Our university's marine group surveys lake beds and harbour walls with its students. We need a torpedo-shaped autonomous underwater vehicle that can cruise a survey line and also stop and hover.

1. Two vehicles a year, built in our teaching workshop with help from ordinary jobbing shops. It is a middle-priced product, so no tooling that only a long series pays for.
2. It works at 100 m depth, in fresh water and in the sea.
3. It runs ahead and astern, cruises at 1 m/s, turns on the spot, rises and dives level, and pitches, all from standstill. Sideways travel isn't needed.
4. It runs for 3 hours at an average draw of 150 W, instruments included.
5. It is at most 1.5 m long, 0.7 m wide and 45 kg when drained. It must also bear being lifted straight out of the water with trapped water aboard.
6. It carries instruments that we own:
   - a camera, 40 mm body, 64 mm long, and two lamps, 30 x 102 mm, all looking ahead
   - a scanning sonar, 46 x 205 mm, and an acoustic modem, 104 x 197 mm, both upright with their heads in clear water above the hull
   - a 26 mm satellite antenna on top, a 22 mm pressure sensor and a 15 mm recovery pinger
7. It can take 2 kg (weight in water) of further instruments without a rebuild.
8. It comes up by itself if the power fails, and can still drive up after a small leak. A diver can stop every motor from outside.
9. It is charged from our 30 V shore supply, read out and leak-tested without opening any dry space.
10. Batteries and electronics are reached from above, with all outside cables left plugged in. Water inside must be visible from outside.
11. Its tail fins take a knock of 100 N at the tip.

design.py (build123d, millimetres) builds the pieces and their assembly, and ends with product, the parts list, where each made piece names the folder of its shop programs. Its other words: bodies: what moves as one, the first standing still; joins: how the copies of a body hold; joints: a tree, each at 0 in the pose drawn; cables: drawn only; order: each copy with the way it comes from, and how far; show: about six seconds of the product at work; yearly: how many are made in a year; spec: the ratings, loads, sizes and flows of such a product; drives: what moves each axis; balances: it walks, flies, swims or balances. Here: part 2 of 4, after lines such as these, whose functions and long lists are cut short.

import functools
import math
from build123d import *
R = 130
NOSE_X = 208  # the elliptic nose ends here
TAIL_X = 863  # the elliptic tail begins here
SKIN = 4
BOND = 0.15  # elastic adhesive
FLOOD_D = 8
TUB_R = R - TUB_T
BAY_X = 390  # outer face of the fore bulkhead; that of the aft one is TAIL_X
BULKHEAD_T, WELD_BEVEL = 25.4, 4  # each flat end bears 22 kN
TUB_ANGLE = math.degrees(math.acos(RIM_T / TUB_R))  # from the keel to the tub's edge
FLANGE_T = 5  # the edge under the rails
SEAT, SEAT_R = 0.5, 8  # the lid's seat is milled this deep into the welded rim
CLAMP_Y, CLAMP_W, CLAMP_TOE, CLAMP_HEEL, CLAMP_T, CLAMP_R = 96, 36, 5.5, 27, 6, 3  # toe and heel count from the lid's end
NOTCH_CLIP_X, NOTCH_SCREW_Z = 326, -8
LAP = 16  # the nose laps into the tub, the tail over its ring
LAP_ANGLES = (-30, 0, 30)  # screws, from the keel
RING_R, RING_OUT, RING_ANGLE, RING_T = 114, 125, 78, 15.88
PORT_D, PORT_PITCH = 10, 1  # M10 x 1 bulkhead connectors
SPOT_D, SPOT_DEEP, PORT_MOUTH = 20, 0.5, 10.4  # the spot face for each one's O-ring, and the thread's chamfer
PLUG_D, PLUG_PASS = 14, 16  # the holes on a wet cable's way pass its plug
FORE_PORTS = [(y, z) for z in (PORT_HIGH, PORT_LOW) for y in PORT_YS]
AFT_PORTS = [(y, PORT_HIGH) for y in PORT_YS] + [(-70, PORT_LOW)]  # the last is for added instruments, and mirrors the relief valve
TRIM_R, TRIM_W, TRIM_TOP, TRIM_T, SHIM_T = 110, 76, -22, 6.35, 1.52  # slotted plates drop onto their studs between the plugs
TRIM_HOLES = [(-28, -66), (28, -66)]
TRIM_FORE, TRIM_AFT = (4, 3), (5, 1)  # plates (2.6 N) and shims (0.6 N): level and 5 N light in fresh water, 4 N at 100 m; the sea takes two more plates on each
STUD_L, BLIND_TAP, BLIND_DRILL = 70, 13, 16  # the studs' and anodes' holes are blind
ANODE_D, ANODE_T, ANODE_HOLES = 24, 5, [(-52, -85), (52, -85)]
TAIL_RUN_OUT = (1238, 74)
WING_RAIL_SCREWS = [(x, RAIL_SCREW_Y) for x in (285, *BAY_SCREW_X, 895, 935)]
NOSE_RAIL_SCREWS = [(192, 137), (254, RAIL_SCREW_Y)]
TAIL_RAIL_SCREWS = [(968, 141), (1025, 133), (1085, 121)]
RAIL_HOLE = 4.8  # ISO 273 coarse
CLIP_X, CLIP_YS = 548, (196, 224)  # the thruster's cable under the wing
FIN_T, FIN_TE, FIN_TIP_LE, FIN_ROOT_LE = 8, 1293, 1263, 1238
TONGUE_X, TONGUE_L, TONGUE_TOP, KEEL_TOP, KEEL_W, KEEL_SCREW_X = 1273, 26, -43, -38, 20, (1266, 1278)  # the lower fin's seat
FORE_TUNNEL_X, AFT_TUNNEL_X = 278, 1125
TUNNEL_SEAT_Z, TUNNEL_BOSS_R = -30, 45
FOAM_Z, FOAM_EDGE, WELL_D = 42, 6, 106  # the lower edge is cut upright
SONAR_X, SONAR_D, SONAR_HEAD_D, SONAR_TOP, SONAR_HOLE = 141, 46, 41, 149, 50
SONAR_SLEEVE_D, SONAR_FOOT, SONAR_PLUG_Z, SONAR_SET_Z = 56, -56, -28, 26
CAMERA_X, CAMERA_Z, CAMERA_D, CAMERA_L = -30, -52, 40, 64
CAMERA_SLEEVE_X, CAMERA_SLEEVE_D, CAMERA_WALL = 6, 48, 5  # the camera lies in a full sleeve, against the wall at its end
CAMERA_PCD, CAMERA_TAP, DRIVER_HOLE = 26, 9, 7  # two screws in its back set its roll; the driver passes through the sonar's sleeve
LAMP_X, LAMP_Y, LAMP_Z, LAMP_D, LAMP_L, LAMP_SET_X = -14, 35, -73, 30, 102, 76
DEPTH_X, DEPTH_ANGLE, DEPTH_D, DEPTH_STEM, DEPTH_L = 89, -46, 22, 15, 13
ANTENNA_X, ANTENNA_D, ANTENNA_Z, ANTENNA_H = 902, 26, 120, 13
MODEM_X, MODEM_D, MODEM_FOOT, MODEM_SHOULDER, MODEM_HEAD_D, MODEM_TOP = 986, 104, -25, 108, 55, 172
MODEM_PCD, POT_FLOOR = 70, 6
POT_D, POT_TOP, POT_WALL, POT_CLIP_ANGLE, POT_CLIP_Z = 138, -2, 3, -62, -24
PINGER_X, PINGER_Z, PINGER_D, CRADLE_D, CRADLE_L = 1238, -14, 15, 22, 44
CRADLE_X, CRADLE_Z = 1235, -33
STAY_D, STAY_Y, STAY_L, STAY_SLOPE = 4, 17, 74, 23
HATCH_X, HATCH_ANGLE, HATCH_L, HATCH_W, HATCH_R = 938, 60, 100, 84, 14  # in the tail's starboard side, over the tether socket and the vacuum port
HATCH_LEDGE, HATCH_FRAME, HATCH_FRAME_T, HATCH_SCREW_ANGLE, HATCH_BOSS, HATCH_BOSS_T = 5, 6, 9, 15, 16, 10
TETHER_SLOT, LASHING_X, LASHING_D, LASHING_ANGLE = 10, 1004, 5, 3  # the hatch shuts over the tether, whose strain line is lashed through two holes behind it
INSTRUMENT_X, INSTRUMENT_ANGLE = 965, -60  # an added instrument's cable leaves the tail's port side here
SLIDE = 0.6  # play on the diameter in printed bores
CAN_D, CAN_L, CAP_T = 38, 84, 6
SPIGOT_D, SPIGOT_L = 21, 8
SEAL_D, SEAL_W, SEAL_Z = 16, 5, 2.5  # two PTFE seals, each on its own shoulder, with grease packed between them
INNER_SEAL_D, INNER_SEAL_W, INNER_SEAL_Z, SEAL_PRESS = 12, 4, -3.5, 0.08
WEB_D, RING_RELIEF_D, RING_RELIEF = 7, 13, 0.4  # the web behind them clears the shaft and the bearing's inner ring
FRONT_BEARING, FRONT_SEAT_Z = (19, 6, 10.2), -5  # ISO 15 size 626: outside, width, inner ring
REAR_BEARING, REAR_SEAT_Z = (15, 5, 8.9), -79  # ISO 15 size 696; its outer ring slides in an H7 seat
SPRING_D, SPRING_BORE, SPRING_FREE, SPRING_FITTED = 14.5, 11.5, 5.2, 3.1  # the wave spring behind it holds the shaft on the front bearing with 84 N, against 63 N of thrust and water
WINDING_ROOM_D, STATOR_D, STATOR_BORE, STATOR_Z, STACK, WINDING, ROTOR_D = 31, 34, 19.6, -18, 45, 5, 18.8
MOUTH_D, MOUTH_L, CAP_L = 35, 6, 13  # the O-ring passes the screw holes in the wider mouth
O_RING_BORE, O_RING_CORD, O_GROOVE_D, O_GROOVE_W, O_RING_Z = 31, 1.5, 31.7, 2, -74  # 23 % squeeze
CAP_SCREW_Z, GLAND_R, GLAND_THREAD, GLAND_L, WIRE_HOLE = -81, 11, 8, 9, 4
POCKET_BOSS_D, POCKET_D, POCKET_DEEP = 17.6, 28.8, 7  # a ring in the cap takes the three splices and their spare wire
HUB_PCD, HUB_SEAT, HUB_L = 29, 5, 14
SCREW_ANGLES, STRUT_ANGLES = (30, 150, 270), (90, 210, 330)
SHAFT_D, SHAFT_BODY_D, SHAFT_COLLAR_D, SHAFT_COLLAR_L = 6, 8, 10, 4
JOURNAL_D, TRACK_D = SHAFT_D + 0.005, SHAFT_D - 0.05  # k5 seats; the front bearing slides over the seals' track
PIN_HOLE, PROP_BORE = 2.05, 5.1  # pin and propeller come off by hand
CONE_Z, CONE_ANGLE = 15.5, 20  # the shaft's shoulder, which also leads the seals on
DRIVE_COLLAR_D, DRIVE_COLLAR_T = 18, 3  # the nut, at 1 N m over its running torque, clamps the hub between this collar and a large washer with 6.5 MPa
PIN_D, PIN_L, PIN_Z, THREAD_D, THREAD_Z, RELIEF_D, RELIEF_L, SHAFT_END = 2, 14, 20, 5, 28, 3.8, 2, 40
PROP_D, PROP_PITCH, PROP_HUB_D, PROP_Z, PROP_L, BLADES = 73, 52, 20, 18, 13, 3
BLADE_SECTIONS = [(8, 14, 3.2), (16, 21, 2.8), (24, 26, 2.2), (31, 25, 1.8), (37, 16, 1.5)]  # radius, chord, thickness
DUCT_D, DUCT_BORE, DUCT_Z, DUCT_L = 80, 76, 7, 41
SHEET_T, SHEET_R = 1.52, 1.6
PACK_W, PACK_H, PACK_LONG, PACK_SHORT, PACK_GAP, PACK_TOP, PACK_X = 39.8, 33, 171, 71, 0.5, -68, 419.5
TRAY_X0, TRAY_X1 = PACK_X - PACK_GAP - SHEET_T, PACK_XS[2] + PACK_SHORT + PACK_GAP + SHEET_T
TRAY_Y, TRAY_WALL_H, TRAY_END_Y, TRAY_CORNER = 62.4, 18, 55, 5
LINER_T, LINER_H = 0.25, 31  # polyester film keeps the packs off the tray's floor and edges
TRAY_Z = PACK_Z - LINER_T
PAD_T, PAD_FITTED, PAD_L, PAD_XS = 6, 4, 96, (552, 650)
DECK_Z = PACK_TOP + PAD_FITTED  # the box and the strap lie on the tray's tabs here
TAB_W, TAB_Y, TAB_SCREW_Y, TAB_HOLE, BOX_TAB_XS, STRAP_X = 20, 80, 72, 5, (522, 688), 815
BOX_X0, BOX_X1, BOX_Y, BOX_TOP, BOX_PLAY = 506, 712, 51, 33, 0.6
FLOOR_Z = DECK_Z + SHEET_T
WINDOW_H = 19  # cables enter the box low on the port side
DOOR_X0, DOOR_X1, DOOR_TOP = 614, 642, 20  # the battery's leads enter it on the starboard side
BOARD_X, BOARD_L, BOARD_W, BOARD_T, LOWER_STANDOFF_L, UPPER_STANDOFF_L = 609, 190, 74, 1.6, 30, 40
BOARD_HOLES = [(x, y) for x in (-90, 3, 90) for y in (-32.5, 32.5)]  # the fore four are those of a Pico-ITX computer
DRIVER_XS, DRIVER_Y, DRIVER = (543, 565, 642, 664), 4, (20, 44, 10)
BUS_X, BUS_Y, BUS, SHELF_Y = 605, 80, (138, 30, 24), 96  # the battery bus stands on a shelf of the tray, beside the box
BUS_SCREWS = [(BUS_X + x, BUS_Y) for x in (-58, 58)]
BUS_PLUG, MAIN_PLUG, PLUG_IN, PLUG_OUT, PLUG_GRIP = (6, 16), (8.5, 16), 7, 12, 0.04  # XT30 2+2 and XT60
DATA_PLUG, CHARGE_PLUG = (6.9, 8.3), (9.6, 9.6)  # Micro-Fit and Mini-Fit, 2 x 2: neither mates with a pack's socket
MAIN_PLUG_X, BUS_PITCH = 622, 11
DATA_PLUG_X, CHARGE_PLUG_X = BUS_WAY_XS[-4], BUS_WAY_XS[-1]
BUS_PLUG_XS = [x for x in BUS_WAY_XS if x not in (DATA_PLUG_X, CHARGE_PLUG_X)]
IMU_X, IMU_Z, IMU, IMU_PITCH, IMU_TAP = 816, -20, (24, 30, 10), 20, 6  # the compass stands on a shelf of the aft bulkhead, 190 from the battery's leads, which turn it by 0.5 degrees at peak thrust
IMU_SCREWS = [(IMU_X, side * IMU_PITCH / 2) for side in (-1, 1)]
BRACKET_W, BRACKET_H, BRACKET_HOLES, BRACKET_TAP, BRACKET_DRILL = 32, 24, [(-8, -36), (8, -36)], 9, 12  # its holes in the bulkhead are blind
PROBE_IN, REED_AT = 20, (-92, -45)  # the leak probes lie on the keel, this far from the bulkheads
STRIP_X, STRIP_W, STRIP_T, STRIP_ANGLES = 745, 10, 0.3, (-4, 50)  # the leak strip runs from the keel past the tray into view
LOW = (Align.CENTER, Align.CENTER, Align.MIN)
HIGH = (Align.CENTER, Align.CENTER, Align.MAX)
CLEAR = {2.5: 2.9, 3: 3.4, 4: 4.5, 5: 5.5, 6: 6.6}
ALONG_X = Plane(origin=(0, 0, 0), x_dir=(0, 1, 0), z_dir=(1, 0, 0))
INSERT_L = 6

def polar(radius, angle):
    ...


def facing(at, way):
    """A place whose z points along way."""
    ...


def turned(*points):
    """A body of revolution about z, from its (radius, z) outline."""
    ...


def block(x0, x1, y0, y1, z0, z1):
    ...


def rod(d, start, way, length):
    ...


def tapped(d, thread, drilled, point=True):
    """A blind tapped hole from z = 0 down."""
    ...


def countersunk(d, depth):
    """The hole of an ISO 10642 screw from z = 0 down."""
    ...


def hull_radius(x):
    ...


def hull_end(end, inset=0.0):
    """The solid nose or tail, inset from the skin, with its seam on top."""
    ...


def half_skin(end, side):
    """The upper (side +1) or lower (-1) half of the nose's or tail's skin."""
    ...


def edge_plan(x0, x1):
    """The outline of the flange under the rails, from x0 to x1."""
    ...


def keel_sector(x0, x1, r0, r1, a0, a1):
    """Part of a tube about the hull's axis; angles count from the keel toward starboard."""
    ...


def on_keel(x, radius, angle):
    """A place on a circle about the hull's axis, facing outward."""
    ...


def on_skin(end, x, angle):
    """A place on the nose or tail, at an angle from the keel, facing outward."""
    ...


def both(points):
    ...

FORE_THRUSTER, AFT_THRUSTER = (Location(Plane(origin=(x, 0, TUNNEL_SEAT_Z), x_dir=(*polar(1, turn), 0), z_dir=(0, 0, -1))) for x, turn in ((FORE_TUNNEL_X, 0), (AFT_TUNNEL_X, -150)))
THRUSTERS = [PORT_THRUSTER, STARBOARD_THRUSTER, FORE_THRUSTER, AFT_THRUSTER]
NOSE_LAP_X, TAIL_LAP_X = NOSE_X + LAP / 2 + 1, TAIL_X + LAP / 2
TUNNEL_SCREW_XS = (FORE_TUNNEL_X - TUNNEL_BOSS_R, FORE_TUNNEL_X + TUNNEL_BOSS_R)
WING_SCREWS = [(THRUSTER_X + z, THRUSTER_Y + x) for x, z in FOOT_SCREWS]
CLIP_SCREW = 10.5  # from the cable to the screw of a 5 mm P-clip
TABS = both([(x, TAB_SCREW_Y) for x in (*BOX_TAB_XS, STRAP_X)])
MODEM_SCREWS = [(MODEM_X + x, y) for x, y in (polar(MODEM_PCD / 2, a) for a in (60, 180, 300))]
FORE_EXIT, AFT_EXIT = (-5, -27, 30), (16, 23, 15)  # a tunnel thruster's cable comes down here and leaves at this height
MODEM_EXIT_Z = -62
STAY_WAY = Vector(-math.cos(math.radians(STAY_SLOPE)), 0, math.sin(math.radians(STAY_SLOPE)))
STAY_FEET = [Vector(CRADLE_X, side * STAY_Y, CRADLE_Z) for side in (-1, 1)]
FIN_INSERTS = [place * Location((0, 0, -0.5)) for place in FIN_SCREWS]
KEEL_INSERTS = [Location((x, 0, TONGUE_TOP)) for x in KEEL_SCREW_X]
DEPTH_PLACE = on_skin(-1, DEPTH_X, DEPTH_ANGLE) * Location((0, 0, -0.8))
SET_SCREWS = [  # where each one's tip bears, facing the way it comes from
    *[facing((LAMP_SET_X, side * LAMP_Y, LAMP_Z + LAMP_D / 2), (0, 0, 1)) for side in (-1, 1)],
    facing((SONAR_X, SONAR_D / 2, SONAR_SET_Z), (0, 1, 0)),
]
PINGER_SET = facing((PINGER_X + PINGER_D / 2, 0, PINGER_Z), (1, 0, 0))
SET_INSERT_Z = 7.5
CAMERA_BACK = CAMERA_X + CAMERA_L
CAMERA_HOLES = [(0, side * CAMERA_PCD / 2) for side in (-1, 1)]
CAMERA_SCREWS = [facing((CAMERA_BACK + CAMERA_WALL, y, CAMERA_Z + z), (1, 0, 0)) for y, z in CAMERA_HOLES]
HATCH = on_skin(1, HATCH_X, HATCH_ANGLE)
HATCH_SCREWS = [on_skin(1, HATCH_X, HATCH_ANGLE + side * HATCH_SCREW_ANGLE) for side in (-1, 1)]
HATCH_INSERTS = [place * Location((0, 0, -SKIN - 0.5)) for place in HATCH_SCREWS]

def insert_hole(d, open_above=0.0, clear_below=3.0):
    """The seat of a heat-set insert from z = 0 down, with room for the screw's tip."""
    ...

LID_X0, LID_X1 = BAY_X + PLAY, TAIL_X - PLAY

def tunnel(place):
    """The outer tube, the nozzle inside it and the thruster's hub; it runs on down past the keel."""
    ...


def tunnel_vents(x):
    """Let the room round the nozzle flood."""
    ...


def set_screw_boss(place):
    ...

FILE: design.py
def make_lower_nose():
    lap_r = TUB_R - SLIDE / 2
    lap_angle = TUB_ANGLE - 1
    with BuildPart() as fittings:  # seats of the sensors
        for side in (-1, 1):
            add(rod(LAMP_D + 7, (0, side * LAMP_Y, LAMP_Z), (1, 0, 0), LAMP_SET_X))
        add(block(CAMERA_BACK - 2, R, -R, R, LAMP_Z, 0), mode=Mode.SUBTRACT)
        for side in (-1, 1):
            add(rod(LAMP_D + 9, (LAMP_SET_X - 6, side * LAMP_Y, LAMP_Z), (1, 0, 0), 12))
        add(rod(SONAR_SLEEVE_D, (SONAR_X, 0, -R), (0, 0, 1), R + FOAM_Z - 2))
        add([set_screw_boss(place) for place in SET_SCREWS])
        add(rod(DEPTH_STEM + 8, (0, 0, -9), (0, 0, 1), 9).moved(DEPTH_PLACE))
        add(hull_end(-1, SKIN / 2), mode=Mode.INTERSECT)
    with BuildPart() as flange:
        extrude(edge_plan(90, NOSE_X), amount=FLANGE_T, dir=(0, 0, -1))
        add(hull_end(-1, SKIN / 2), mode=Mode.SUBTRACT)
    with BuildPart() as nose:
        add([half_skin(-1, -1), fittings.part, flange.part])
        add(rod(CAMERA_SLEEVE_D, (CAMERA_SLEEVE_X, 0, CAMERA_Z), (1, 0, 0), CAMERA_BACK + CAMERA_WALL - CAMERA_SLEEVE_X))
        with Locations(facing((0, 0, CAMERA_Z), (1, 0, 0))):
            bore, way, end = (CAMERA_D + SLIDE) / 2, (PLUG_PASS + 1) / 2, CAMERA_BACK + CAMERA_WALL
            add(turned((0, 0), (bore + LEAD_IN, 0), (bore + LEAD_IN, CAMERA_SLEEVE_X), (bore, CAMERA_SLEEVE_X + 2 * LEAD_IN), (bore, CAMERA_BACK), (way, CAMERA_BACK), (way, end), (0, end)), mode=Mode.SUBTRACT)
        for place in CAMERA_SCREWS:
            add(rod(CLEAR[4], place.position, (-1, 0, 0), CAMERA_WALL), mode=Mode.SUBTRACT)
            add(rod(DRIVER_HOLE, (SONAR_X - SONAR_SLEEVE_D, 0, place.position.Z), (1, 0, 0), 2 * SONAR_SLEEVE_D), mode=Mode.SUBTRACT)
        add(keel_sector(NOSE_X - 10, NOSE_X, lap_r - 4, R - SKIN / 2, -lap_angle, lap_angle))
        add(keel_sector(NOSE_X - 10, NOSE_X + LAP, lap_r - 4, lap_r, -lap_angle, lap_angle))
        for angle in LAP_ANGLES:
            with Locations(on_keel(NOSE_LAP_X, lap_r - 0.5, angle)):
                Cylinder(5.5, 9, align=HIGH)
                add(insert_hole(4, 1, 5), mode=Mode.SUBTRACT)
        # each set screw presses its unit against the far side of the bore
        for side in (-1, 1):
            add(rod(LAMP_D + SLIDE, (LAMP_X, side * LAMP_Y, LAMP_Z + SLIDE / 2), (1, 0, 0), LAMP_L + 2), mode=Mode.SUBTRACT)
        add(rod(SONAR_D + SLIDE, (SONAR_X, SLIDE / 2, SONAR_FOOT), (0, 0, 1), R), mode=Mode.SUBTRACT)
        add(rod(SONAR_D - 10, (SONAR_X, 0, SONAR_FOOT), (0, 0, -1), 52), mode=Mode.SUBTRACT)
        add(block(SONAR_X, SONAR_X + SONAR_SLEEVE_D, -7, 7, SONAR_PLUG_Z - 8, R), mode=Mode.SUBTRACT)  # the sonar's plug slides down here
        for x in (SONAR_X, NOSE_X - 22):
            add(rod(FLOOD_D, (x, 0, -R), (0, 0, 1), 30), mode=Mode.SUBTRACT)
        with Locations(*[place * Location((0, 0, SET_INSERT_Z)) for place in SET_SCREWS]):
            add(insert_hole(4, 18), mode=Mode.SUBTRACT)
        with Locations(DEPTH_PLACE):
            Cylinder((DEPTH_STEM + SLIDE) / 2, 10, align=HIGH, mode=Mode.SUBTRACT)
            Cylinder((DEPTH_D + 1) / 2, 5, align=LOW, mode=Mode.SUBTRACT)
        for x, y in both(NOSE_RAIL_SCREWS[:1]):
            add(rod(RAIL_HOLE, (x, y, 0), (0, 0, -1), FLANGE_T), mode=Mode.SUBTRACT)
    return nose.part


POT_CLIP = Location(Plane(origin=Vector(MODEM_X, 0, POT_CLIP_Z) + Vector(polar(POT_D / 2 + 0.5, POT_CLIP_ANGLE)), x_dir=(0, 0, -1), z_dir=(*polar(1, POT_CLIP_ANGLE), 0)))


def hatch_prism(grown):
    """The hatch's outline, grown all round, right through the skin."""
    with BuildPart() as prism:
        with BuildSketch(Plane(HATCH).offset(SKIN)):
            RectangleRounded(HATCH_W + 2 * grown, HATCH_L + 2 * grown, HATCH_R + grown)
        extrude(amount=-SKIN - 3 * HATCH_FRAME_T)
    return prism.part


def make_service_hatch():
    with BuildPart() as hatch:
        add(hatch_prism(0))
        add(hull_end(1), mode=Mode.INTERSECT)
        add(hull_end(1, SKIN), mode=Mode.SUBTRACT)
        with BuildSketch(Plane(on_skin(1, HATCH_X + HATCH_L / 2, HATCH_ANGLE))):
            SlotOverall(2 * (HATCH_LEDGE + TETHER_SLOT), TETHER_SLOT, rotation=90)
        extrude(amount=2 * SKIN, both=True, mode=Mode.SUBTRACT)
        with Locations(*HATCH_SCREWS):
            add(countersunk(4, SKIN + 1), mode=Mode.SUBTRACT)
    return hatch.part


def make_lower_tail():
    pot, well, floor = POT_D / 2, (MODEM_D + 2 * SLIDE) / 2, MODEM_FOOT - POT_FLOOR
    x, y, z = AFT_EXIT
    with BuildPart() as fittings:
        add(tunnel(AFT_THRUSTER))
        for foot in STAY_FEET:  # sockets of the pinger's stays
            add(rod(STAY_D + 5, foot + STAY_WAY * (STAY_L - 6), STAY_WAY, 8))
        with Locations((MODEM_X, 0)):
            add(turned((pot, -R), (pot, POT_TOP), (well + 1, POT_TOP), (well, POT_TOP - 1), (well, MODEM_FOOT), (12, MODEM_FOOT), (12, floor), (well + POT_WALL, floor),
                       (well + POT_WALL, POT_TOP - SKIN), (pot - POT_WALL, POT_TOP - SKIN), (pot - POT_WALL, -R)))
        add(rod(10, (0, 0, -9), (0, 0, 1), 9).moved(POT_CLIP * Location((CLIP_SCREW, 0))))
        add(block(TONGUE_X - TONGUE_L / 2 - 2.5, FIN_TE, -KEEL_W / 2, KEEL_W / 2, KEEL_TOP, -R))
        add(hull_end(1, SKIN / 2), mode=Mode.INTERSECT)
    with BuildPart() as flange:
        extrude(edge_plan(TAIL_X, TAIL_RUN_OUT[0] - 2), amount=FLANGE_T, dir=(0, 0, -1))
        add(hull_end(1, SKIN / 2), mode=Mode.SUBTRACT)
    with BuildPart() as tail:
        add(half_skin(1, -1))
        # the hatch's frame, opening, bosses and rebate
        add((hatch_prism(HATCH_FRAME) & hull_end(1, SKIN / 2)) - hull_end(1, HATCH_FRAME_T))
        add(hatch_prism(-HATCH_LEDGE), mode=Mode.SUBTRACT)
        for side, place in zip((-1, 1), HATCH_SCREWS):
            with BuildSketch(Plane(place).offset(-SKIN * 0.75)):
                with Locations((side * HATCH_LEDGE / 2, 0)):
                    RectangleRounded(HATCH_BOSS + HATCH_LEDGE, HATCH_BOSS, 4)
            extrude(amount=-HATCH_BOSS_T)
        add(hatch_prism(SLIDE) - hull_end(1, SKIN), mode=Mode.SUBTRACT)
        with Locations(*HATCH_INSERTS):
            add(insert_hole(4, 1), mode=Mode.SUBTRACT)
        with Locations(*[on_skin(1, LASHING_X, HATCH_ANGLE + side * LASHING_ANGLE) for side in (-1, 1)]):
            Cylinder(LASHING_D / 2, 3 * SKIN, mode=Mode.SUBTRACT)
        with Locations(on_skin(1, INSTRUMENT_X, INSTRUMENT_ANGLE)):
            Cylinder(PLUG_PASS / 2, 3 * SKIN, mode=Mode.SUBTRACT)
        add([fittings.part, flange.part])
        add(keel_sector(TAIL_X, TAIL_X + LAP + 4, RING_OUT + 0.05, R - SKIN / 2, -RING_ANGLE, RING_ANGLE))
        with Locations(*[on_keel(TAIL_LAP_X, R, a) for a in LAP_ANGLES]):
            add(countersunk(4, R - RING_OUT + 1), mode=Mode.SUBTRACT)
        add(rod(DUCT_BORE, (AFT_TUNNEL_X, 0, TUNNEL_SEAT_Z - HUB_L - 20), (0, 0, -1), R), mode=Mode.SUBTRACT)
        add([rod(PLUG_PASS, (AFT_TUNNEL_X - 32, y, z), (-1, 0, 0), 22), *tunnel_vents(AFT_TUNNEL_X)], mode=Mode.SUBTRACT)
        for foot in STAY_FEET:
            add(rod(STAY_D + 2 * BOND, foot + STAY_WAY * (STAY_L - 16), STAY_WAY, 16), mode=Mode.SUBTRACT)
        for at in MODEM_SCREWS:  # the driver reaches them through the flood holes
            add([rod(CLEAR[5], (*at, MODEM_FOOT), (0, 0, -1), POT_FLOOR), rod(12, (*at, floor - 30), (0, 0, -1), R)], mode=Mode.SUBTRACT)
        add(rod(18, (MODEM_X, 0, MODEM_EXIT_Z), (0, -1, 0), pot + 1), mode=Mode.SUBTRACT)
        add(rod(FLOOD_D - 2, (MODEM_X, pot + 1, POT_TOP - SKIN - 4), (0, -1, 0), POT_WALL + 3), mode=Mode.SUBTRACT)
        for at in (TAIL_X + 32, MODEM_X + pot + 9, AFT_TUNNEL_X + 70):
            add(rod(FLOOD_D, (at, 0, -R), (0, 0, 1), R - hull_radius(at) + 10), mode=Mode.SUBTRACT)
        with Locations((TONGUE_X, 0, TONGUE_TOP)):
            Box(TONGUE_L + SLIDE, FIN_T + SLIDE, R, align=HIGH, mode=Mode.SUBTRACT)
        with Locations(*KEEL_INSERTS):
            Cylinder(CLEAR[4] / 2, KEEL_TOP - TONGUE_TOP, align=LOW, mode=Mode.SUBTRACT)
        with Locations(*FIN_INSERTS):
            add(insert_hole(4, 1, 1.8), mode=Mode.SUBTRACT)
        with Locations(POT_CLIP * Location((CLIP_SCREW, 0))):
            add(insert_hole(4, 0, 4), mode=Mode.SUBTRACT)
        for at in both([p for p in WING_RAIL_SCREWS + TAIL_RAIL_SCREWS if p[0] > TAIL_X]):
            add(rod(RAIL_HOLE, (*at, 0), (0, 0, -1), FLANGE_T), mode=Mode.SUBTRACT)
    return tail.part


def make_pinger_cradle():
    with BuildPart() as cradle:
        for x, z in ((PINGER_X, PINGER_Z), (CRADLE_X, CRADLE_Z)):
            add(rod(CRADLE_D, (x, -CRADLE_L / 2, z), (0, 1, 0), CRADLE_L))
        add(set_screw_boss(PINGER_SET))
        add(rod(PINGER_D + SLIDE, (PINGER_X + SLIDE / 2, -CRADLE_L / 2, PINGER_Z), (0, 1, 0), CRADLE_L), mode=Mode.SUBTRACT)
        for foot in STAY_FEET:
            add(rod(STAY_D + 2 * BOND, foot, STAY_WAY, CRADLE_D), mode=Mode.SUBTRACT)
        with Locations(PINGER_SET * Location((0, 0, SET_INSERT_Z))):
            add(insert_hole(4), mode=Mode.SUBTRACT)
    return cradle.part


def make_stay():
    with BuildPart() as stay:
        Cylinder(STAY_D / 2, STAY_L, align=LOW)
    return stay.part


# ---- The thruster's own pieces
FRONT_BEARING_Z = FRONT_SEAT_Z - FRONT_BEARING[1]
REAR_BEARING_Z = REAR_SEAT_Z + SPRING_FITTED
CAP_Z = -CAN_L - CAP_T
LEAD_IN = 0.5
HUB_TAP, HUB_DRILL, CAP_TAP, CAP_DRILL, GLAND_TAP, GLAND_DRILL = 6.5, 8, 5.5, 6.6, 8, 10
CAN_OUTSIDE = [(SPIGOT_D / 2 - LEAD_IN, SPIGOT_L), (SPIGOT_D / 2, SPIGOT_L - LEAD_IN), (SPIGOT_D / 2, 0), (CAN_D / 2 - LEAD_IN, 0), (CAN_D / 2, -LEAD_IN)]
CAN_INSIDE = [(MOUTH_D / 2 + 0.3, -CAN_L), (MOUTH_D / 2, 0.3 - CAN_L), (MOUTH_D / 2, MOUTH_L - CAN_L), (STATOR_D / 2, MOUTH_L + 1.5 - CAN_L), (STATOR_D / 2, STATOR_Z), (WINDING_ROOM_D / 2, STATOR_Z),
              (WINDING_ROOM_D / 2, FRONT_BEARING_Z), (FRONT_BEARING[0] / 2 + LEAD_IN, FRONT_BEARING_Z), (FRONT_BEARING[0] / 2, FRONT_BEARING_Z + LEAD_IN), (FRONT_BEARING[0] / 2, FRONT_SEAT_Z), (RING_RELIEF_D / 2, FRONT_SEAT_Z)]
CAN_WEB = [(RING_RELIEF_D / 2, FRONT_SEAT_Z + RING_RELIEF), (WEB_D / 2, FRONT_SEAT_Z + RING_RELIEF)]
SEAL_SEAT = [(SEAL_D / 2 + 0.3, SPIGOT_L), (SEAL_D / 2, SPIGOT_L - 0.9), (SEAL_D / 2, SEAL_Z),
             (INNER_SEAL_D / 2 + 0.3, SEAL_Z), (INNER_SEAL_D / 2, SEAL_Z - 0.9), (INNER_SEAL_D / 2, INNER_SEAL_Z), (WEB_D / 2, INNER_SEAL_Z)]
CAP_FIT = 0.03  # on the radius
CAP_OUTSIDE = [(STATOR_D / 2 - CAP_FIT - LEAD_IN, CAP_L - CAN_L), (STATOR_D / 2 - CAP_FIT, CAP_L - CAN_L - LEAD_IN), (STATOR_D / 2 - CAP_FIT, MOUTH_L - CAN_L), (MOUTH_D / 2 - CAP_FIT, MOUTH_L - LEAD_IN - CAN_L),
               (MOUTH_D / 2 - CAP_FIT, -CAN_L), (CAN_D / 2, -CAN_L)]
REAR_SEAT_D = REAR_BEARING[0]
CAP_INSIDE = [(REAR_SEAT_D / 2 + LEAD_IN, CAP_L - CAN_L), (REAR_SEAT_D / 2, CAP_L - CAN_L - LEAD_IN), (REAR_SEAT_D / 2, REAR_SEAT_Z), (0, REAR_SEAT_Z)]
CAP_EDGE = 1
POCKET_Z = CAP_L - CAN_L - POCKET_DEEP
SHAFT_SHOULDER_Z = REAR_BEARING_Z + REAR_BEARING[1]
ROTOR_SEAT_D = SHAFT_BODY_D - 0.04  # bond line
CENTRE_DEEP = 1.5
CONE_SLOPE = math.tan(math.radians(CONE_ANGLE))
SHANK_Z = CONE_Z + (TRACK_D - THREAD_D) / 2 / CONE_SLOPE
DRIVE_COLLAR_Z = PROP_Z - DRIVE_COLLAR_T
DRIVE_COLLAR_BORE = [(TRACK_D / 2 + (CONE_Z - DRIVE_COLLAR_Z) * CONE_SLOPE, DRIVE_COLLAR_Z), (PROP_BORE / 2, CONE_Z + (TRACK_D - PROP_BORE) / 2 / CONE_SLOPE), (PROP_BORE / 2, PROP_Z)]


def radial(angle, radius, z):
    return facing((*polar(radius, angle), z), (*polar(1, angle), 0))


def make_motor_can():
    with BuildPart() as can:
        add(turned(*CAN_OUTSIDE, (CAN_D / 2, -CAN_L), *CAN_INSIDE, *CAN_WEB, *SEAL_SEAT[::-1]))
        with Locations(*[polar(HUB_PCD / 2, a) for a in SCREW_ANGLES]):
            add(tapped(3, HUB_TAP, HUB_DRILL), mode=Mode.SUBTRACT)
        with Locations(*[radial(a, CAN_D / 2, CAP_SCREW_Z) for a in STRUT_ANGLES]):
            Cylinder(CLEAR[2.5] / 2, 6, mode=Mode.SUBTRACT)
    return can.part


def make_motor_cap():
    with BuildPart() as cap:
        add(turned(*CAP_OUTSIDE, (CAN_D / 2, CAP_Z + CAP_EDGE), (CAN_D / 2 - CAP_EDGE, CAP_Z), (0, CAP_Z), *CAP_INSIDE[::-1]))
        with BuildSketch(Plane.XY.offset(O_RING_Z)):
            Circle(CAN_D / 2)
            Circle(O_GROOVE_D / 2, mode=Mode.SUBTRACT)
        extrude(amount=O_GROOVE_W / 2, both=True, mode=Mode.SUBTRACT)
        with BuildSketch(Plane.XY.offset(POCKET_Z)):
            Circle(POCKET_D / 2)
            Circle(POCKET_BOSS_D / 2, mode=Mode.SUBTRACT)
        extrude(amount=POCKET_DEEP, mode=Mode.SUBTRACT)
        with Locations(facing((0, -GLAND_R, CAP_Z), (0, 0, -1))):
            add(tapped(GLAND_THREAD, GLAND_TAP, GLAND_DRILL), mode=Mode.SUBTRACT)
            Hole(WIRE_HOLE / 2, POCKET_Z - CAP_Z + 1)
        with Locations(*[radial(a, MOUTH_D / 2, CAP_SCREW_Z) for a in STRUT_ANGLES]):
            add(tapped(2.5, CAP_TAP, CAP_DRILL), mode=Mode.SUBTRACT)
    return cap.part


def make_motor_shaft():
    r, track, body, collar_r, centre = JOURNAL_D / 2, TRACK_D / 2, ROTOR_SEAT_D / 2, SHAFT_COLLAR_D / 2, CENTRE_DEEP * math.tan(math.radians(30))
    with BuildPart() as shaft:
        add(turned((0, SHAFT_END - CENTRE_DEEP), (centre, SHAFT_END), (THREAD_D / 2 - LEAD_IN, SHAFT_END), (THREAD_D / 2, SHAFT_END - LEAD_IN), (THREAD_D / 2, THREAD_Z + RELIEF_L), (RELIEF_D / 2, THREAD_Z + RELIEF_L), (RELIEF_D / 2, THREAD_Z),
                   (THREAD_D / 2, THREAD_Z), (THREAD_D / 2, SHANK_Z), (track, CONE_Z), (track, FRONT_SEAT_Z), (r, FRONT_SEAT_Z), (r, FRONT_BEARING_Z), (body, FRONT_BEARING_Z), (body, STATOR_Z + SHAFT_COLLAR_L), (collar_r, STATOR_Z + SHAFT_COLLAR_L), (collar_r, STATOR_Z),
                   (body, STATOR_Z), (body, SHAFT_SHOULDER_Z), (r, SHAFT_SHOULDER_Z), (r, REAR_BEARING_Z + 0.3), (r - 0.3, REAR_BEARING_Z), (centre, REAR_BEARING_Z),
                   (0, REAR_BEARING_Z + CENTRE_DEEP)))
        add(rod(PIN_HOLE, (-SHAFT_D, 0, PIN_Z), (1, 0, 0), 2 * SHAFT_D), mode=Mode.SUBTRACT)
    return shaft.part


def make_drive_collar():
    with BuildPart() as ring:
        add(turned(*DRIVE_COLLAR_BORE, (DRIVE_COLLAR_D / 2, PROP_Z), (DRIVE_COLLAR_D / 2, DRIVE_COLLAR_Z + LEAD_IN), (DRIVE_COLLAR_D / 2 - LEAD_IN, DRIVE_COLLAR_Z)))
    return ring.part


def propeller(hand):
    middle = PROP_Z + PROP_L / 2
    with BuildPart() as blade:
        for radius, chord, thickness in BLADE_SECTIONS:
            with BuildSketch(Plane.YZ.offset(radius)):
                with Locations((0, middle)):
                    Ellipse(chord / 2, thickness / 2, rotation=hand * math.degrees(math.atan(PROP_PITCH / (2 * math.pi * radius))))
        loft()
        Cylinder(PROP_D / 2, 4 * middle, mode=Mode.INTERSECT)
    with BuildPart() as prop:
        add(turned((0, PROP_Z), (PROP_HUB_D / 2, PROP_Z), (PROP_HUB_D / 2, PROP_Z + PROP_L - 1), (PROP_HUB_D / 2 - 1, PROP_Z + PROP_L), (0, PROP_Z + PROP_L)))
        with PolarLocations(0, BLADES, 90):
            add(blade.part)
        Hole(PROP_BORE / 2)
        add(block(-(PIN_L + SLIDE) / 2, (PIN_L + SLIDE) / 2, -(PIN_D + SLIDE) / 2, (PIN_D + SLIDE) / 2, PROP_Z - 1, PIN_Z + PIN_D / 2 + SLIDE), mode=Mode.SUBTRACT)  # shuts the drive pin in; its floor clears the pin, which bears only torque
    return prop.part


def make_right_propeller():
    return propeller(1)


def make_left_propeller():
    return propeller(-1)


# ---- Bent sheet in the bay
def folded(points, plane, start, end, thickness=SHEET_T, radius=SHEET_R):
    """A strip of sheet whose middle runs through points, with round bends, from start to end along the plane's normal."""
    with BuildPart() as strip:
        with BuildSketch(plane.offset(start)):
            with BuildLine():
                FilletPolyline(*points, radius=radius + thickness / 2)
                offset(amount=thickness / 2, side=Side.BOTH, kind=Kind.INTERSECTION)
            make_face()
            for tip, before in ((points[0], points[1]), (points[-1], points[-2])):  # square ends
                way = (Vector(*tip) - Vector(*before)).normalized()
                with Locations(Vector(*tip) + way * thickness):
                    Rectangle(2 * thickness, 2 * thickness, mode=Mode.SUBTRACT)
        extrude(amount=end - start, dir=plane.z_dir)
    return strip.part


HALF = SHEET_T / 2

def make_battery_tray():
    floor, wall, tab = TRAY_Z - HALF, TRAY_Y - HALF, DECK_Z - HALF
    top = TRAY_Z - SHEET_T + TRAY_WALL_H
    with BuildPart() as tray:
        add(folded([(-wall, top), (-wall, floor), (wall, floor), (wall, top)], Plane.YZ, TRAY_X0 + TRAY_CORNER, TRAY_X1 - TRAY_CORNER))
        add(folded([(TRAY_X0 + HALF, top), (TRAY_X0 + HALF, floor), (TRAY_X1 - HALF, floor), (TRAY_X1 - HALF, top)], Plane.XZ, -TRAY_END_Y, TRAY_END_Y))
        for x, y in TABS:
            side = math.copysign(1, y)
            add(folded([(side * wall, top - 1), (side * wall, tab), (side * TAB_Y, tab)], Plane.YZ, x - TAB_W / 2, x + TAB_W / 2))
            add(rod(TAB_HOLE, (x, y, DECK_Z), (0, 0, -1), SHEET_T), mode=Mode.SUBTRACT)
        add(folded([(wall, top - 1), (wall, tab), (SHELF_Y, tab)], Plane.YZ, BUS_X - BUS[0] / 2, BUS_X + BUS[0] / 2))
        for at in BUS_SCREWS:
            add(rod(CLEAR[3], (*at, DECK_Z), (0, 0, -1), SHEET_T), mode=Mode.SUBTRACT)
    return tray.part


LINER_X0, LINER_X1, LINER_Y, LINER_R = TRAY_X0 + SHEET_T, TRAY_X1 - SHEET_T, TRAY_Y - SHEET_T, SHEET_R - LINER_T


def make_tray_liner():
    half = LINER_T / 2
    trough = lambda a, b: [(a + half, TRAY_Z + LINER_H), (a + half, TRAY_Z + half), (b - half, TRAY_Z + half), (b - half, TRAY_Z + LINER_H)]
    with BuildPart() as liner:
        add(folded(trough(-LINER_Y, LINER_Y), Plane.YZ, TRAY_X0 + TRAY_CORNER, TRAY_X1 - TRAY_CORNER, LINER_T, LINER_R))
        add(folded(trough(LINER_X0, LINER_X1), Plane.XZ, -TRAY_END_Y, TRAY_END_Y, LINER_T, LINER_R))
    return liner.part


def make_battery_strap():
    with BuildPart() as strap:
        with BuildSketch():
            RectangleRounded(TAB_W, 2 * TAB_Y, 3)
            with Locations((0, -TAB_SCREW_Y), (0, TAB_SCREW_Y)):
                Circle(TAB_HOLE / 2, mode=Mode.SUBTRACT)
        extrude(amount=SHEET_T)
    return strap.part


def make_battery_pad():
    with BuildPart() as pad:
        with BuildSketch():
            RectangleRounded(TAB_W, PAD_L, 2)
        extrude(amount=PAD_T)
    return pad.part


def make_compass_bracket():
    leg, shelf = TAIL_X - BULKHEAD_T - HALF, IMU_Z - HALF
    with BuildPart() as bracket:
        add(folded([(IMU_X - IMU[0] / 2, shelf), (leg, shelf), (leg, IMU_Z - BRACKET_H)], Plane.XZ, -BRACKET_W / 2, BRACKET_W / 2))
        add([rod(CLEAR[3], (*at, IMU_Z), (0, 0, -1), SHEET_T) for at in IMU_SCREWS], mode=Mode.SUBTRACT)
        add([rod(CLEAR[4], (leg - HALF, *at), (1, 0, 0), SHEET_T) for at in BRACKET_HOLES], mode=Mode.SUBTRACT)
    return bracket.part


BASE_Y, BASE_TOP, BASE_CORNER = BOX_Y - SHEET_T - BOX_PLAY, BOX_TOP - SHEET_T - BOX_PLAY, 1.5
BOX_TABS = both([(x, TAB_SCREW_Y) for x in BOX_TAB_XS])
STANDOFFS = [(BOARD_X + x, y) for x, y in BOARD_HOLES]
SKIRT_Z = FLOOR_Z + SHEET_T + SHEET_R + 1  # the cover's sides end above the bend of its feet


def make_box_base():
    floor = DECK_Z + HALF
    with BuildPart() as base:
        add(folded([(BOX_X0 + HALF, BASE_TOP), (BOX_X0 + HALF, floor), (BOX_X1 - HALF, floor), (BOX_X1 - HALF, BASE_TOP)], Plane.XZ, -BASE_Y, BASE_Y))
        chamfer(base.edges().filter_by(Axis.X).group_by(Axis.Z)[-1], BASE_CORNER)
        for x in BOX_TAB_XS:
            add(block(x - TAB_W / 2, x + TAB_W / 2, -TAB_Y, TAB_Y, DECK_Z, FLOOR_Z))
        for d, places in ((TAB_HOLE, BOX_TABS), (CLEAR[3], STANDOFFS)):
            with Locations(*places):
                Hole(d / 2)
    return base.part


def make_box_cover():
    wall, top, foot = BOX_Y - HALF, BOX_TOP - HALF, FLOOR_Z + HALF
    with BuildPart() as cover:
        add(folded([(-wall, SKIRT_Z), (-wall, top), (wall, top), (wall, SKIRT_Z)], Plane.YZ, BOX_X0, BOX_X1))
        for x, y in BOX_TABS:
            side = math.copysign(1, y)
            add(folded([(side * wall, SKIRT_Z + 5), (side * wall, foot), (side * TAB_Y, foot)], Plane.YZ, x - TAB_W / 2, x + TAB_W / 2))
            add(rod(TAB_HOLE, (x, y, FLOOR_Z), (0, 0, 1), SHEET_T), mode=Mode.SUBTRACT)
        add(block(BOX_TAB_XS[0] + TAB_W / 2, BOX_TAB_XS[1] - TAB_W / 2, -BOX_Y - 1, 0, FLOOR_Z, FLOOR_Z + WINDOW_H), mode=Mode.SUBTRACT)
        add(block(DOOR_X0, DOOR_X1, 0, BOX_Y + 1, FLOOR_Z, DOOR_TOP), mode=Mode.SUBTRACT)
    return cover.part


def make_control_board():
    with BuildPart() as board:
        with BuildSketch():
            Rectangle(BOARD_L, BOARD_W)
            with Locations(*BOARD_HOLES):
                Circle(1.6, mode=Mode.SUBTRACT)
        extrude(amount=BOARD_T)
    return board.part


# ---- Bought units
def hexagon(across, z0, z1):
    with BuildPart() as prism:
        with BuildSketch(Plane.XY.offset(z0)):
            RegularPolygon(across / 2, 6, major_radius=False)
        extrude(amount=z1 - z0)
    return prism.part


def stepped(*steps, bore=0.0, start=0.0):
    """A round body along z, from its (diameter, length) steps."""
    points, z = [(bore / 2, start)], start
    for d, length in steps:
        points += [(d / 2, z), (d / 2, z := z + length)]
    return turned(*points, (bore / 2, z))


def make_stator():
    return stepped((WINDING_ROOM_D - 2, WINDING), (STATOR_D - 0.05, STACK), (WINDING_ROOM_D - 2, WINDING), bore=STATOR_BORE, start=STATOR_Z - STACK - WINDING)


def make_rotor():
    return stepped((ROTOR_D, STACK), bore=SHAFT_BODY_D, start=STATOR_Z - STACK)


def make_inner_ring(bearing):
    return stepped((bearing[2], bearing[1]), bore=SHAFT_D)


def make_outer_ring(bearing):
    return stepped((bearing[0], bearing[1]), bore=bearing[2] + 0.4)


def make_bearing_spring():
    return stepped((SPRING_D, SPRING_FITTED), bore=SPRING_BORE)


def make_shaft_seal(outside, w):
    r, h = TRACK_D / 2, (outside + SEAL_PRESS - TRACK_D) / 2
    ring = [(0.93, 0), (1, 0.1), (1, 0.9), (0.93, 1), (0.76, 1), (0.72, 0.95), (0.72, 0.28)]
    lip = [(0.3, 0.28), (0.25, 0.42), (0.3, 0.56), (0.3, 0.76), (0.36, 0.8), (0.36, 0.88), (0.3, 0.95), (0.23, 0.95), (0, 0.72), (0.205, 0.28), (0.22, 0)]
    return turned(*[(r + a * h, b * w) for a, b in ring], *[(r + a * w, b * w) for a, b in lip])


def make_o_ring():
    with BuildPart() as ring:
        Torus((O_RING_BORE + O_RING_CORD) / 2, O_RING_CORD / 2)
    return ring.part


GLAND_STEM, PORT_STEM, SOCKET_L, SOCKET_NOSE, PLUG_L, DUMMY_L = 6.5, 13, 25, 8, 37, 20


def make_penetrator():
    with BuildPart() as gland:
        add([stepped((GLAND_THREAD, GLAND_STEM), (9, GLAND_L), start=-GLAND_STEM), hexagon(12, 0, 4)])
        Hole(WIRE_HOLE / 2)
    return gland.part


def make_socket():
    with BuildPart() as socket:
        add([stepped((PORT_D, PORT_STEM), (PLUG_D, SOCKET_L), (PORT_D, SOCKET_NOSE), start=-PORT_STEM), hexagon(16, 0, 6)])
    return socket.part


def plug(*steps):
    with BuildPart() as body:
        add(stepped(*steps))
        Cylinder(PORT_D / 2, SOCKET_NOSE + 1, align=LOW, mode=Mode.SUBTRACT)
    return body.part


def make_plug():
    return plug((PLUG_D, 20), (11, 12), (8, PLUG_L - 32))


def make_dummy_plug():
    return plug((PLUG_D, DUMMY_L))


def make_relief_valve():
    with BuildPart() as vent:
        add([stepped((PORT_D, PORT_STEM), (12, 14), start=-PORT_STEM), hexagon(16, 0, 6)])
    return vent.part


CAMERA_PLUG_L = 56


def make_camera():
    with BuildPart() as camera:
        add(stepped((CAMERA_D + 4, 15), (CAMERA_D - 2, 1), (CAMERA_D, CAMERA_L - 16), (PORT_D, SOCKET_NOSE)))
        chamfer(camera.edges().filter_by(GeomType.CIRCLE).group_by(Axis.Z)[0], 1)
        Cylinder(CAMERA_D / 2 - 4, 2, align=LOW, mode=Mode.SUBTRACT)  # its window
        with Locations(*[(*at, CAMERA_L) for at in CAMERA_HOLES]):
            Cylinder(2, CAMERA_TAP, align=HIGH, mode=Mode.SUBTRACT)
    return camera.part


def make_camera_plug():
    return plug((15, 22), (13, 19), (12, 4), (10, CAMERA_PLUG_L - 45))


def make_lamp():
    with BuildPart() as lamp:
        add(stepped((LAMP_D, LAMP_L - 6), (11, 6)))
        chamfer(lamp.edges().filter_by(GeomType.CIRCLE).group_by(Axis.Z)[0], 1)
        Cylinder(LAMP_D / 2 - 3, 1.5, align=LOW, mode=Mode.SUBTRACT)  # its window
    return lamp.part


SONAR_SHOULDER, SONAR_PLUG_END = 131, 48


def make_sonar():
    with BuildPart() as sonar:
        add(stepped((SONAR_D, SONAR_SHOULDER - SONAR_FOOT), (SONAR_HEAD_D, SONAR_TOP - SONAR_SHOULDER), start=SONAR_FOOT))
        fillet(sonar.edges().group_by(Axis.Z)[-1], 7)
        with Locations(facing((0, 0, SONAR_PLUG_Z), (1, 0, 0))):
            add(stepped((12, SONAR_PLUG_END - 10), (9, 10)))
    return sonar.part


def make_depth_sensor():
    with BuildPart() as sensor:
        add(stepped((DEPTH_STEM, DEPTH_L), (DEPTH_D, 3), start=-DEPTH_L))
        chamfer(sensor.edges().group_by(Axis.Z)[-1], 1)
    return sensor.part


def make_antenna():
    with BuildPart() as puck:
        Cylinder(ANTENNA_D / 2, ANTENNA_H, align=LOW)
        fillet(puck.edges().group_by(Axis.Z)[-1], 3)
    return puck.part


MODEM_GLAND, MODEM_TAP, MODEM_NECK_D, MODEM_NECK_L, MODEM_PILOT = 10, 13, 52, 20, (40, 12)


def make_modem_body():
    with BuildPart() as body:
        add(stepped((14, MODEM_GLAND), (MODEM_D, MODEM_SHOULDER - MODEM_FOOT), start=MODEM_FOOT - MODEM_GLAND))
        chamfer(body.edges().group_by(Axis.Z)[-1], 1)
        with Locations((0, 0, MODEM_SHOULDER)):
            Cylinder(MODEM_PILOT[0] / 2, MODEM_PILOT[1], align=HIGH, mode=Mode.SUBTRACT)
        with Locations(*[(x - MODEM_X, y, MODEM_FOOT) for x, y in MODEM_SCREWS]):
            Cylinder(2.5, MODEM_TAP, align=LOW, mode=Mode.SUBTRACT)
    return body.part


def make_modem_transducer():
    with BuildPart() as head:
        add(stepped(MODEM_PILOT, (MODEM_NECK_D, MODEM_NECK_L), (MODEM_HEAD_D, MODEM_TOP - MODEM_SHOULDER - MODEM_NECK_L), start=MODEM_SHOULDER - MODEM_PILOT[1]))
        fillet(head.edges().group_by(Axis.Z)[-1], 4)
    return head.part


def make_pinger():
    return stepped((6, 5), (PINGER_D, CRADLE_L + 4), start=-CRADLE_L / 2 - 7)


def brick(length, width, height, edge):
    with BuildPart() as body:
        Box(length, width, height, align=LOW)
        fillet(body.edges().filter_by(Axis.Z), edge)
    return body.part


def make_pack(length):
    with BuildPart() as pack:
        Box(length, PACK_W, PACK_H, align=LOW)
        fillet(pack.edges(), 2.5)
    return pack.part


def make_motor_driver():
    with BuildPart() as driver:
        add(brick(*DRIVER, 2))
        with Locations((0, 0, DRIVER[2])), GridLocations(4, 1, 4, 1):
            Box(2, DRIVER[1] - 10, 2, align=HIGH, mode=Mode.SUBTRACT)
    return driver.part


BUS_TAP = 7


def make_bus_plug(size):
    """A plug on z = 0, keyed by the two chamfers of one end."""
    with BuildPart() as plug:
        with BuildSketch() as section:
            Rectangle(*size)
            chamfer(section.vertices().group_by(Axis.Y)[0], size[0] / 4)
        extrude(amount=PLUG_IN + PLUG_OUT)
    return plug.part


def make_battery_bus():
    with BuildPart() as bus:
        add(brick(*BUS, 2))
        for size, xs in ((BUS_PLUG, BUS_PLUG_XS), (MAIN_PLUG, [MAIN_PLUG_X]), (DATA_PLUG, [DATA_PLUG_X]), (CHARGE_PLUG, [CHARGE_PLUG_X])):
            with Locations(*[(x - BUS_X, 0, BUS[2] - PLUG_IN) for x in xs]):
                add(make_bus_plug([side - PLUG_GRIP for side in size]), mode=Mode.SUBTRACT)
        with Locations(*[(x - BUS_X, 0) for x, _ in BUS_SCREWS]):
            Cylinder(1.5, BUS_TAP, align=LOW, mode=Mode.SUBTRACT)
    return bus.part


def make_inertial_unit():
    with BuildPart() as case:
        add(brick(*IMU, 1))
        with GridLocations(1, IMU_PITCH, 1, 2):
            Cylinder(1.5, IMU_TAP, align=LOW, mode=Mode.SUBTRACT)
    return case.part


PROBE, REED = (20, 12, 2), (8, 30, 6)


def make_leak_probe():
    return brick(*PROBE, 1)


def make_leak_strip():
    return keel_sector(STRIP_X - STRIP_W / 2, STRIP_X + STRIP_W / 2, TUB_R - 0.05 - STRIP_T, TUB_R - 0.05, *STRIP_ANGLES)


def make_stop_switch():
    return brick(*REED, 2)


COMPUTER_HOLES = BOARD_HOLES[:4]


def make_computer():  # Pico-ITX, 100 x 72
    middle = (COMPUTER_HOLES[0][0] + COMPUTER_HOLES[-1][0]) / 2
    with BuildPart() as computer:
        with Locations((middle, 0)):
            Box(100, 72, BOARD_T, align=LOW)
        with Locations(*COMPUTER_HOLES):
            Hole(1.6)
        with Locations((middle, 0, BOARD_T)):
            Box(60, 48, 4, align=LOW)
            with GridLocations(1, 5, 1, 10):
                Box(60, 1.5, 12, align=LOW)
        with Locations((middle + 41, -12, BOARD_T), (middle + 41, 12, BOARD_T)):
            Box(18, 16, 13, align=LOW)
    return computer.part


def make_anode():
    return stepped((ANODE_D, ANODE_T), bore=CLEAR[6])


def make_trim_stud():
    with BuildPart() as stud:
        Cylinder(3, STUD_L, align=HIGH)
        chamfer(stud.edges().group_by(Axis.Z)[0], 0.6)
    return stud.part


CLIP_T, CLIP_LEGS = 1.2, 2.6
CLIP_AXIS = 2.5 + CLIP_T


def make_p_clip():
    r, b = 2.5 + CLIP_T / 2, 1 + CLIP_T / 2  # to the middle of the band: the loop, the upper leg's bend
    upper, end = CLIP_LEGS - CLIP_T / 2, CLIP_SCREW + 5
    fall = math.degrees(math.asin((CLIP_AXIS - upper - b) / (r + b)))
    bend = polar(r + b, fall)[0]
    with BuildPart() as band:
        with BuildLine(Plane.XZ) as path:
            Line((end, CLIP_T / 2), (0, CLIP_T / 2))
            CenterArc((0, CLIP_AXIS), r, -90, -270 - fall)
            CenterArc((bend, upper + b), b, 180 - fall, 90 + fall)
            Line((bend, upper), (end, upper))
        with BuildSketch(Plane(origin=(end, 0, CLIP_T / 2), x_dir=(0, 1, 0), z_dir=(-1, 0, 0))):
            Rectangle(10, CLIP_T)
        sweep(path=path.line)
        with Locations((CLIP_SCREW, 0)):
            Cylinder(2.2, 10, mode=Mode.SUBTRACT)
        fillet(band.edges().filter_by(Axis.Z).group_by(Axis.X)[-1], 4)
    return band.part


STANDOFF_AF, STANDOFF_THREAD, STANDOFF_UNDERCUT = 5.5, 6, 0.75


def make_standoff(length, male):
    with BuildPart() as standoff:
        Cylinder(0.59 * STANDOFF_AF, length, align=LOW)
        chamfer(standoff.edges().filter_by(GeomType.CIRCLE), 0.08 * STANDOFF_AF)
        add(hexagon(STANDOFF_AF, 0, length).rotate(Axis.Z, 30), mode=Mode.INTERSECT)
        with Locations((0, 0, length)):
            Cylinder(1.5, STANDOFF_THREAD, align=HIGH, mode=Mode.SUBTRACT)
        if male:
            add(stepped((3, STANDOFF_THREAD - STANDOFF_UNDERCUT), (2.35, STANDOFF_UNDERCUT), start=-STANDOFF_THREAD))
            chamfer(standoff.edges().group_by(Axis.Z)[0], 0.3)
        else:
            Cylinder(1.5, STANDOFF_THREAD, align=LOW, mode=Mode.SUBTRACT)
    return standoff.part


# ---- Standard parts
def screw(d, length, head, key, key_top):
    with BuildPart() as body:
        add(turned((0, -length), (0.39 * d, -length), (d / 2, 0.12 * d - length), *head))
        add(hexagon(key, key_top - 0.5 * d, key_top), mode=Mode.SUBTRACT)
    return body.part


def make_cap_screw(d, length):
    head, key = {3: (5.5, 2.5), 4: (7, 3), 5: (8.5, 4), 6: (10, 5)}[d]
    return screw(d, length, [(d / 2, 0), (head / 2, 0), (head / 2, 0.9 * d), (0.45 * head, d), (0, d)], key, d)


def make_button_screw(d, length):
    head, high, key = {2.5: (4.7, 1.4, 1.5), 3: (5.7, 1.65, 2)}[d]
    return screw(d, length, [(d / 2, 0), (head / 2, 0), (head / 2, 0.15 * high), (0.4 * head, 0.6 * high), (0.22 * head, high), (0, high)], key, high)


def make_countersunk_screw(d, length):
    return screw(d, length, [(d / 2, -0.62 * d), (1.12 * d, 0), (0, 0)], 2.5, 0)


def make_set_screw(d, length):
    return screw(d, length, [(d / 2, 0), (0, 0)], 2, 0)


NUTS = {5: (8, 4.7, 6.2), 6: (10, 5.2, 7)}  # across flats, height, height with a nylon insert


def make_lock_nut(d):
    across, high, whole = NUTS[d]
    with BuildPart() as nut:
        add([hexagon(across, 0, high), stepped((across - 0.5, whole - high), start=high)])
        Hole(d / 2)
    return nut.part


WASHER_T = {4: 0.8, 5: 1, 6: 1.6}


def make_washer(d, outside):
    return stepped((outside, WASHER_T[d]), bore=d + (0.4 if d > 5 else 0.3))


def make_insert(d):
    return stepped((d + 1, INSERT_L), bore=d, start=-INSERT_L)


def make_drive_pin():
    return stepped((PIN_D, PIN_L))


# ---- Places in the hull's frame
HULL = Location((0, 0, R))
FORE_FACE = Location(Plane(origin=(BAY_X, 0, 0), x_dir=(0, -1, 0), z_dir=(-1, 0, 0)))
AFT_FACE = Location((TAIL_X, 0, 0)) * Location(ALONG_X)
LID = Location((0, 0, -SEAT))
SOCKETS = [FORE_FACE * Location((*p, -SPOT_DEEP)) for p in FORE_PORTS] + [AFT_FACE * Location((*p, -SPOT_DEEP)) for p in AFT_PORTS]
TETHER = len(SOCKETS) - 2  # the socket next to the hatch; it carries a dummy plug while the vehicle runs free, as does the last one until an instrument is added
LID_CLAMPS = [LID * Location((x, side * CLAMP_Y, 0), turn) for side in (-1, 1) for x, turn in ((LID_X0, 180), (LID_X1, 0))]
STACKS = [(FORE_FACE, *TRIM_FORE), (AFT_FACE, *TRIM_AFT)]
TRIM_WASHERS = [face * Location((*p, plates * TRIM_T + shims * SHIM_T)) for face, plates, shims in STACKS for p in TRIM_HOLES]
ANODES = [face * Location(p) for face in (FORE_FACE, AFT_FACE) for p in ANODE_HOLES]
BUS_TOP = DECK_Z + BUS[2]
LAP_SCREWS = [on_keel(NOSE_LAP_X, R, a) for a in LAP_ANGLES] + [on_keel(x, R, 0) for x in TUNNEL_SCREW_XS] + [on_keel(TAIL_LAP_X, R, a) for a in LAP_ANGLES]
UNDER_SCREWS = [facing((*p, -FLANGE_T), (0, 0, -1)) for group in (WING_RAIL_SCREWS, NOSE_RAIL_SCREWS, TAIL_RAIL_SCREWS, WING_SCREWS) for p in both(group)]
CLIPS = [Location(Plane(origin=(CLIP_X, side * y, 0), x_dir=(-1, 0, 0), z_dir=(0, 0, -1))) for side in (-1, 1) for y in CLIP_YS]
CLIPS += [Location(Plane(origin=(NOTCH_CLIP_X, side * TUB_R, NOTCH_SCREW_Z - CLIP_SCREW), x_dir=(0, 0, 1), z_dir=(0, -side, 0))) for side in (-1, 1)] + [POT_CLIP]
INSERTS_M4 = [*[on_keel(NOSE_LAP_X, TUB_R - SLIDE / 2 - 0.5, a) for a in LAP_ANGLES], *[place * Location((0, 0, SET_INSERT_Z)) for place in (*SET_SCREWS, PINGER_SET)],
              *[on_keel(x, TUB_R - 0.3, 0) for x in TUNNEL_SCREW_XS], POT_CLIP * Location((CLIP_SCREW, 0)), *FIN_INSERTS, *KEEL_INSERTS, *HATCH_INSERTS]
PROBE_XS = (BAY_X + BULKHEAD_T + PROBE_IN, TAIL_X - BULKHEAD_T - PROBE_IN)
PROBE_Z = -math.sqrt(TUB_R**2 - (PROBE[1] / 2) ** 2)
REED_PLACE = Location(Plane(origin=(TAIL_X - BULKHEAD_T, *REED_AT), x_dir=(0, -1, 0), z_dir=(-1, 0, 0)))


def on_thrusters(place, which=THRUSTERS):
    return [HULL * thruster * place for thruster in which]


# ---- Cables
def cable(d, finish, *corners):
    """Straight runs between the corners, joined by bends of 3.2 diameters or more in radius, tighter where the runs are too short."""
    points = [Vector(c) + Vector(0, 0, R) for c in corners]
    legs = [b - a for a, b in zip(points, points[1:])]
    reach = [0, *(math.tan(math.radians(a.get_angle(b)) / 2) for a, b in zip(legs, legs[1:])), 0]
    through = [(points[0], legs[0].normalized())]
    for k in range(1, len(points) - 1):
        radius = min(3.2 * d / min(reach[k] + 0.1, 1), *(legs[i].length / (reach[i] + reach[i + 1]) for i in (k - 1, k)))
        before, after = legs[k - 1].normalized(), legs[k].normalized()
        middle = points[k] + (after - before).normalized() * (radius * (math.hypot(1, reach[k]) - 1))
        through += [(points[k] - before * (radius * reach[k]), before), (middle, (before + after).normalized()), (points[k] + after * (radius * reach[k]), after)]
    through.append((points[-1], legs[-1].normalized()))
    through = [step for step, last in zip(through, [None, *through]) if last is None or (step[0] - last[0]).length > 0.5]
    return {"d": d, "finish": finish, "through": [["hull", [round(v, 2) for v in point], [round(v, 3) for v in way]] for point, way in through]}
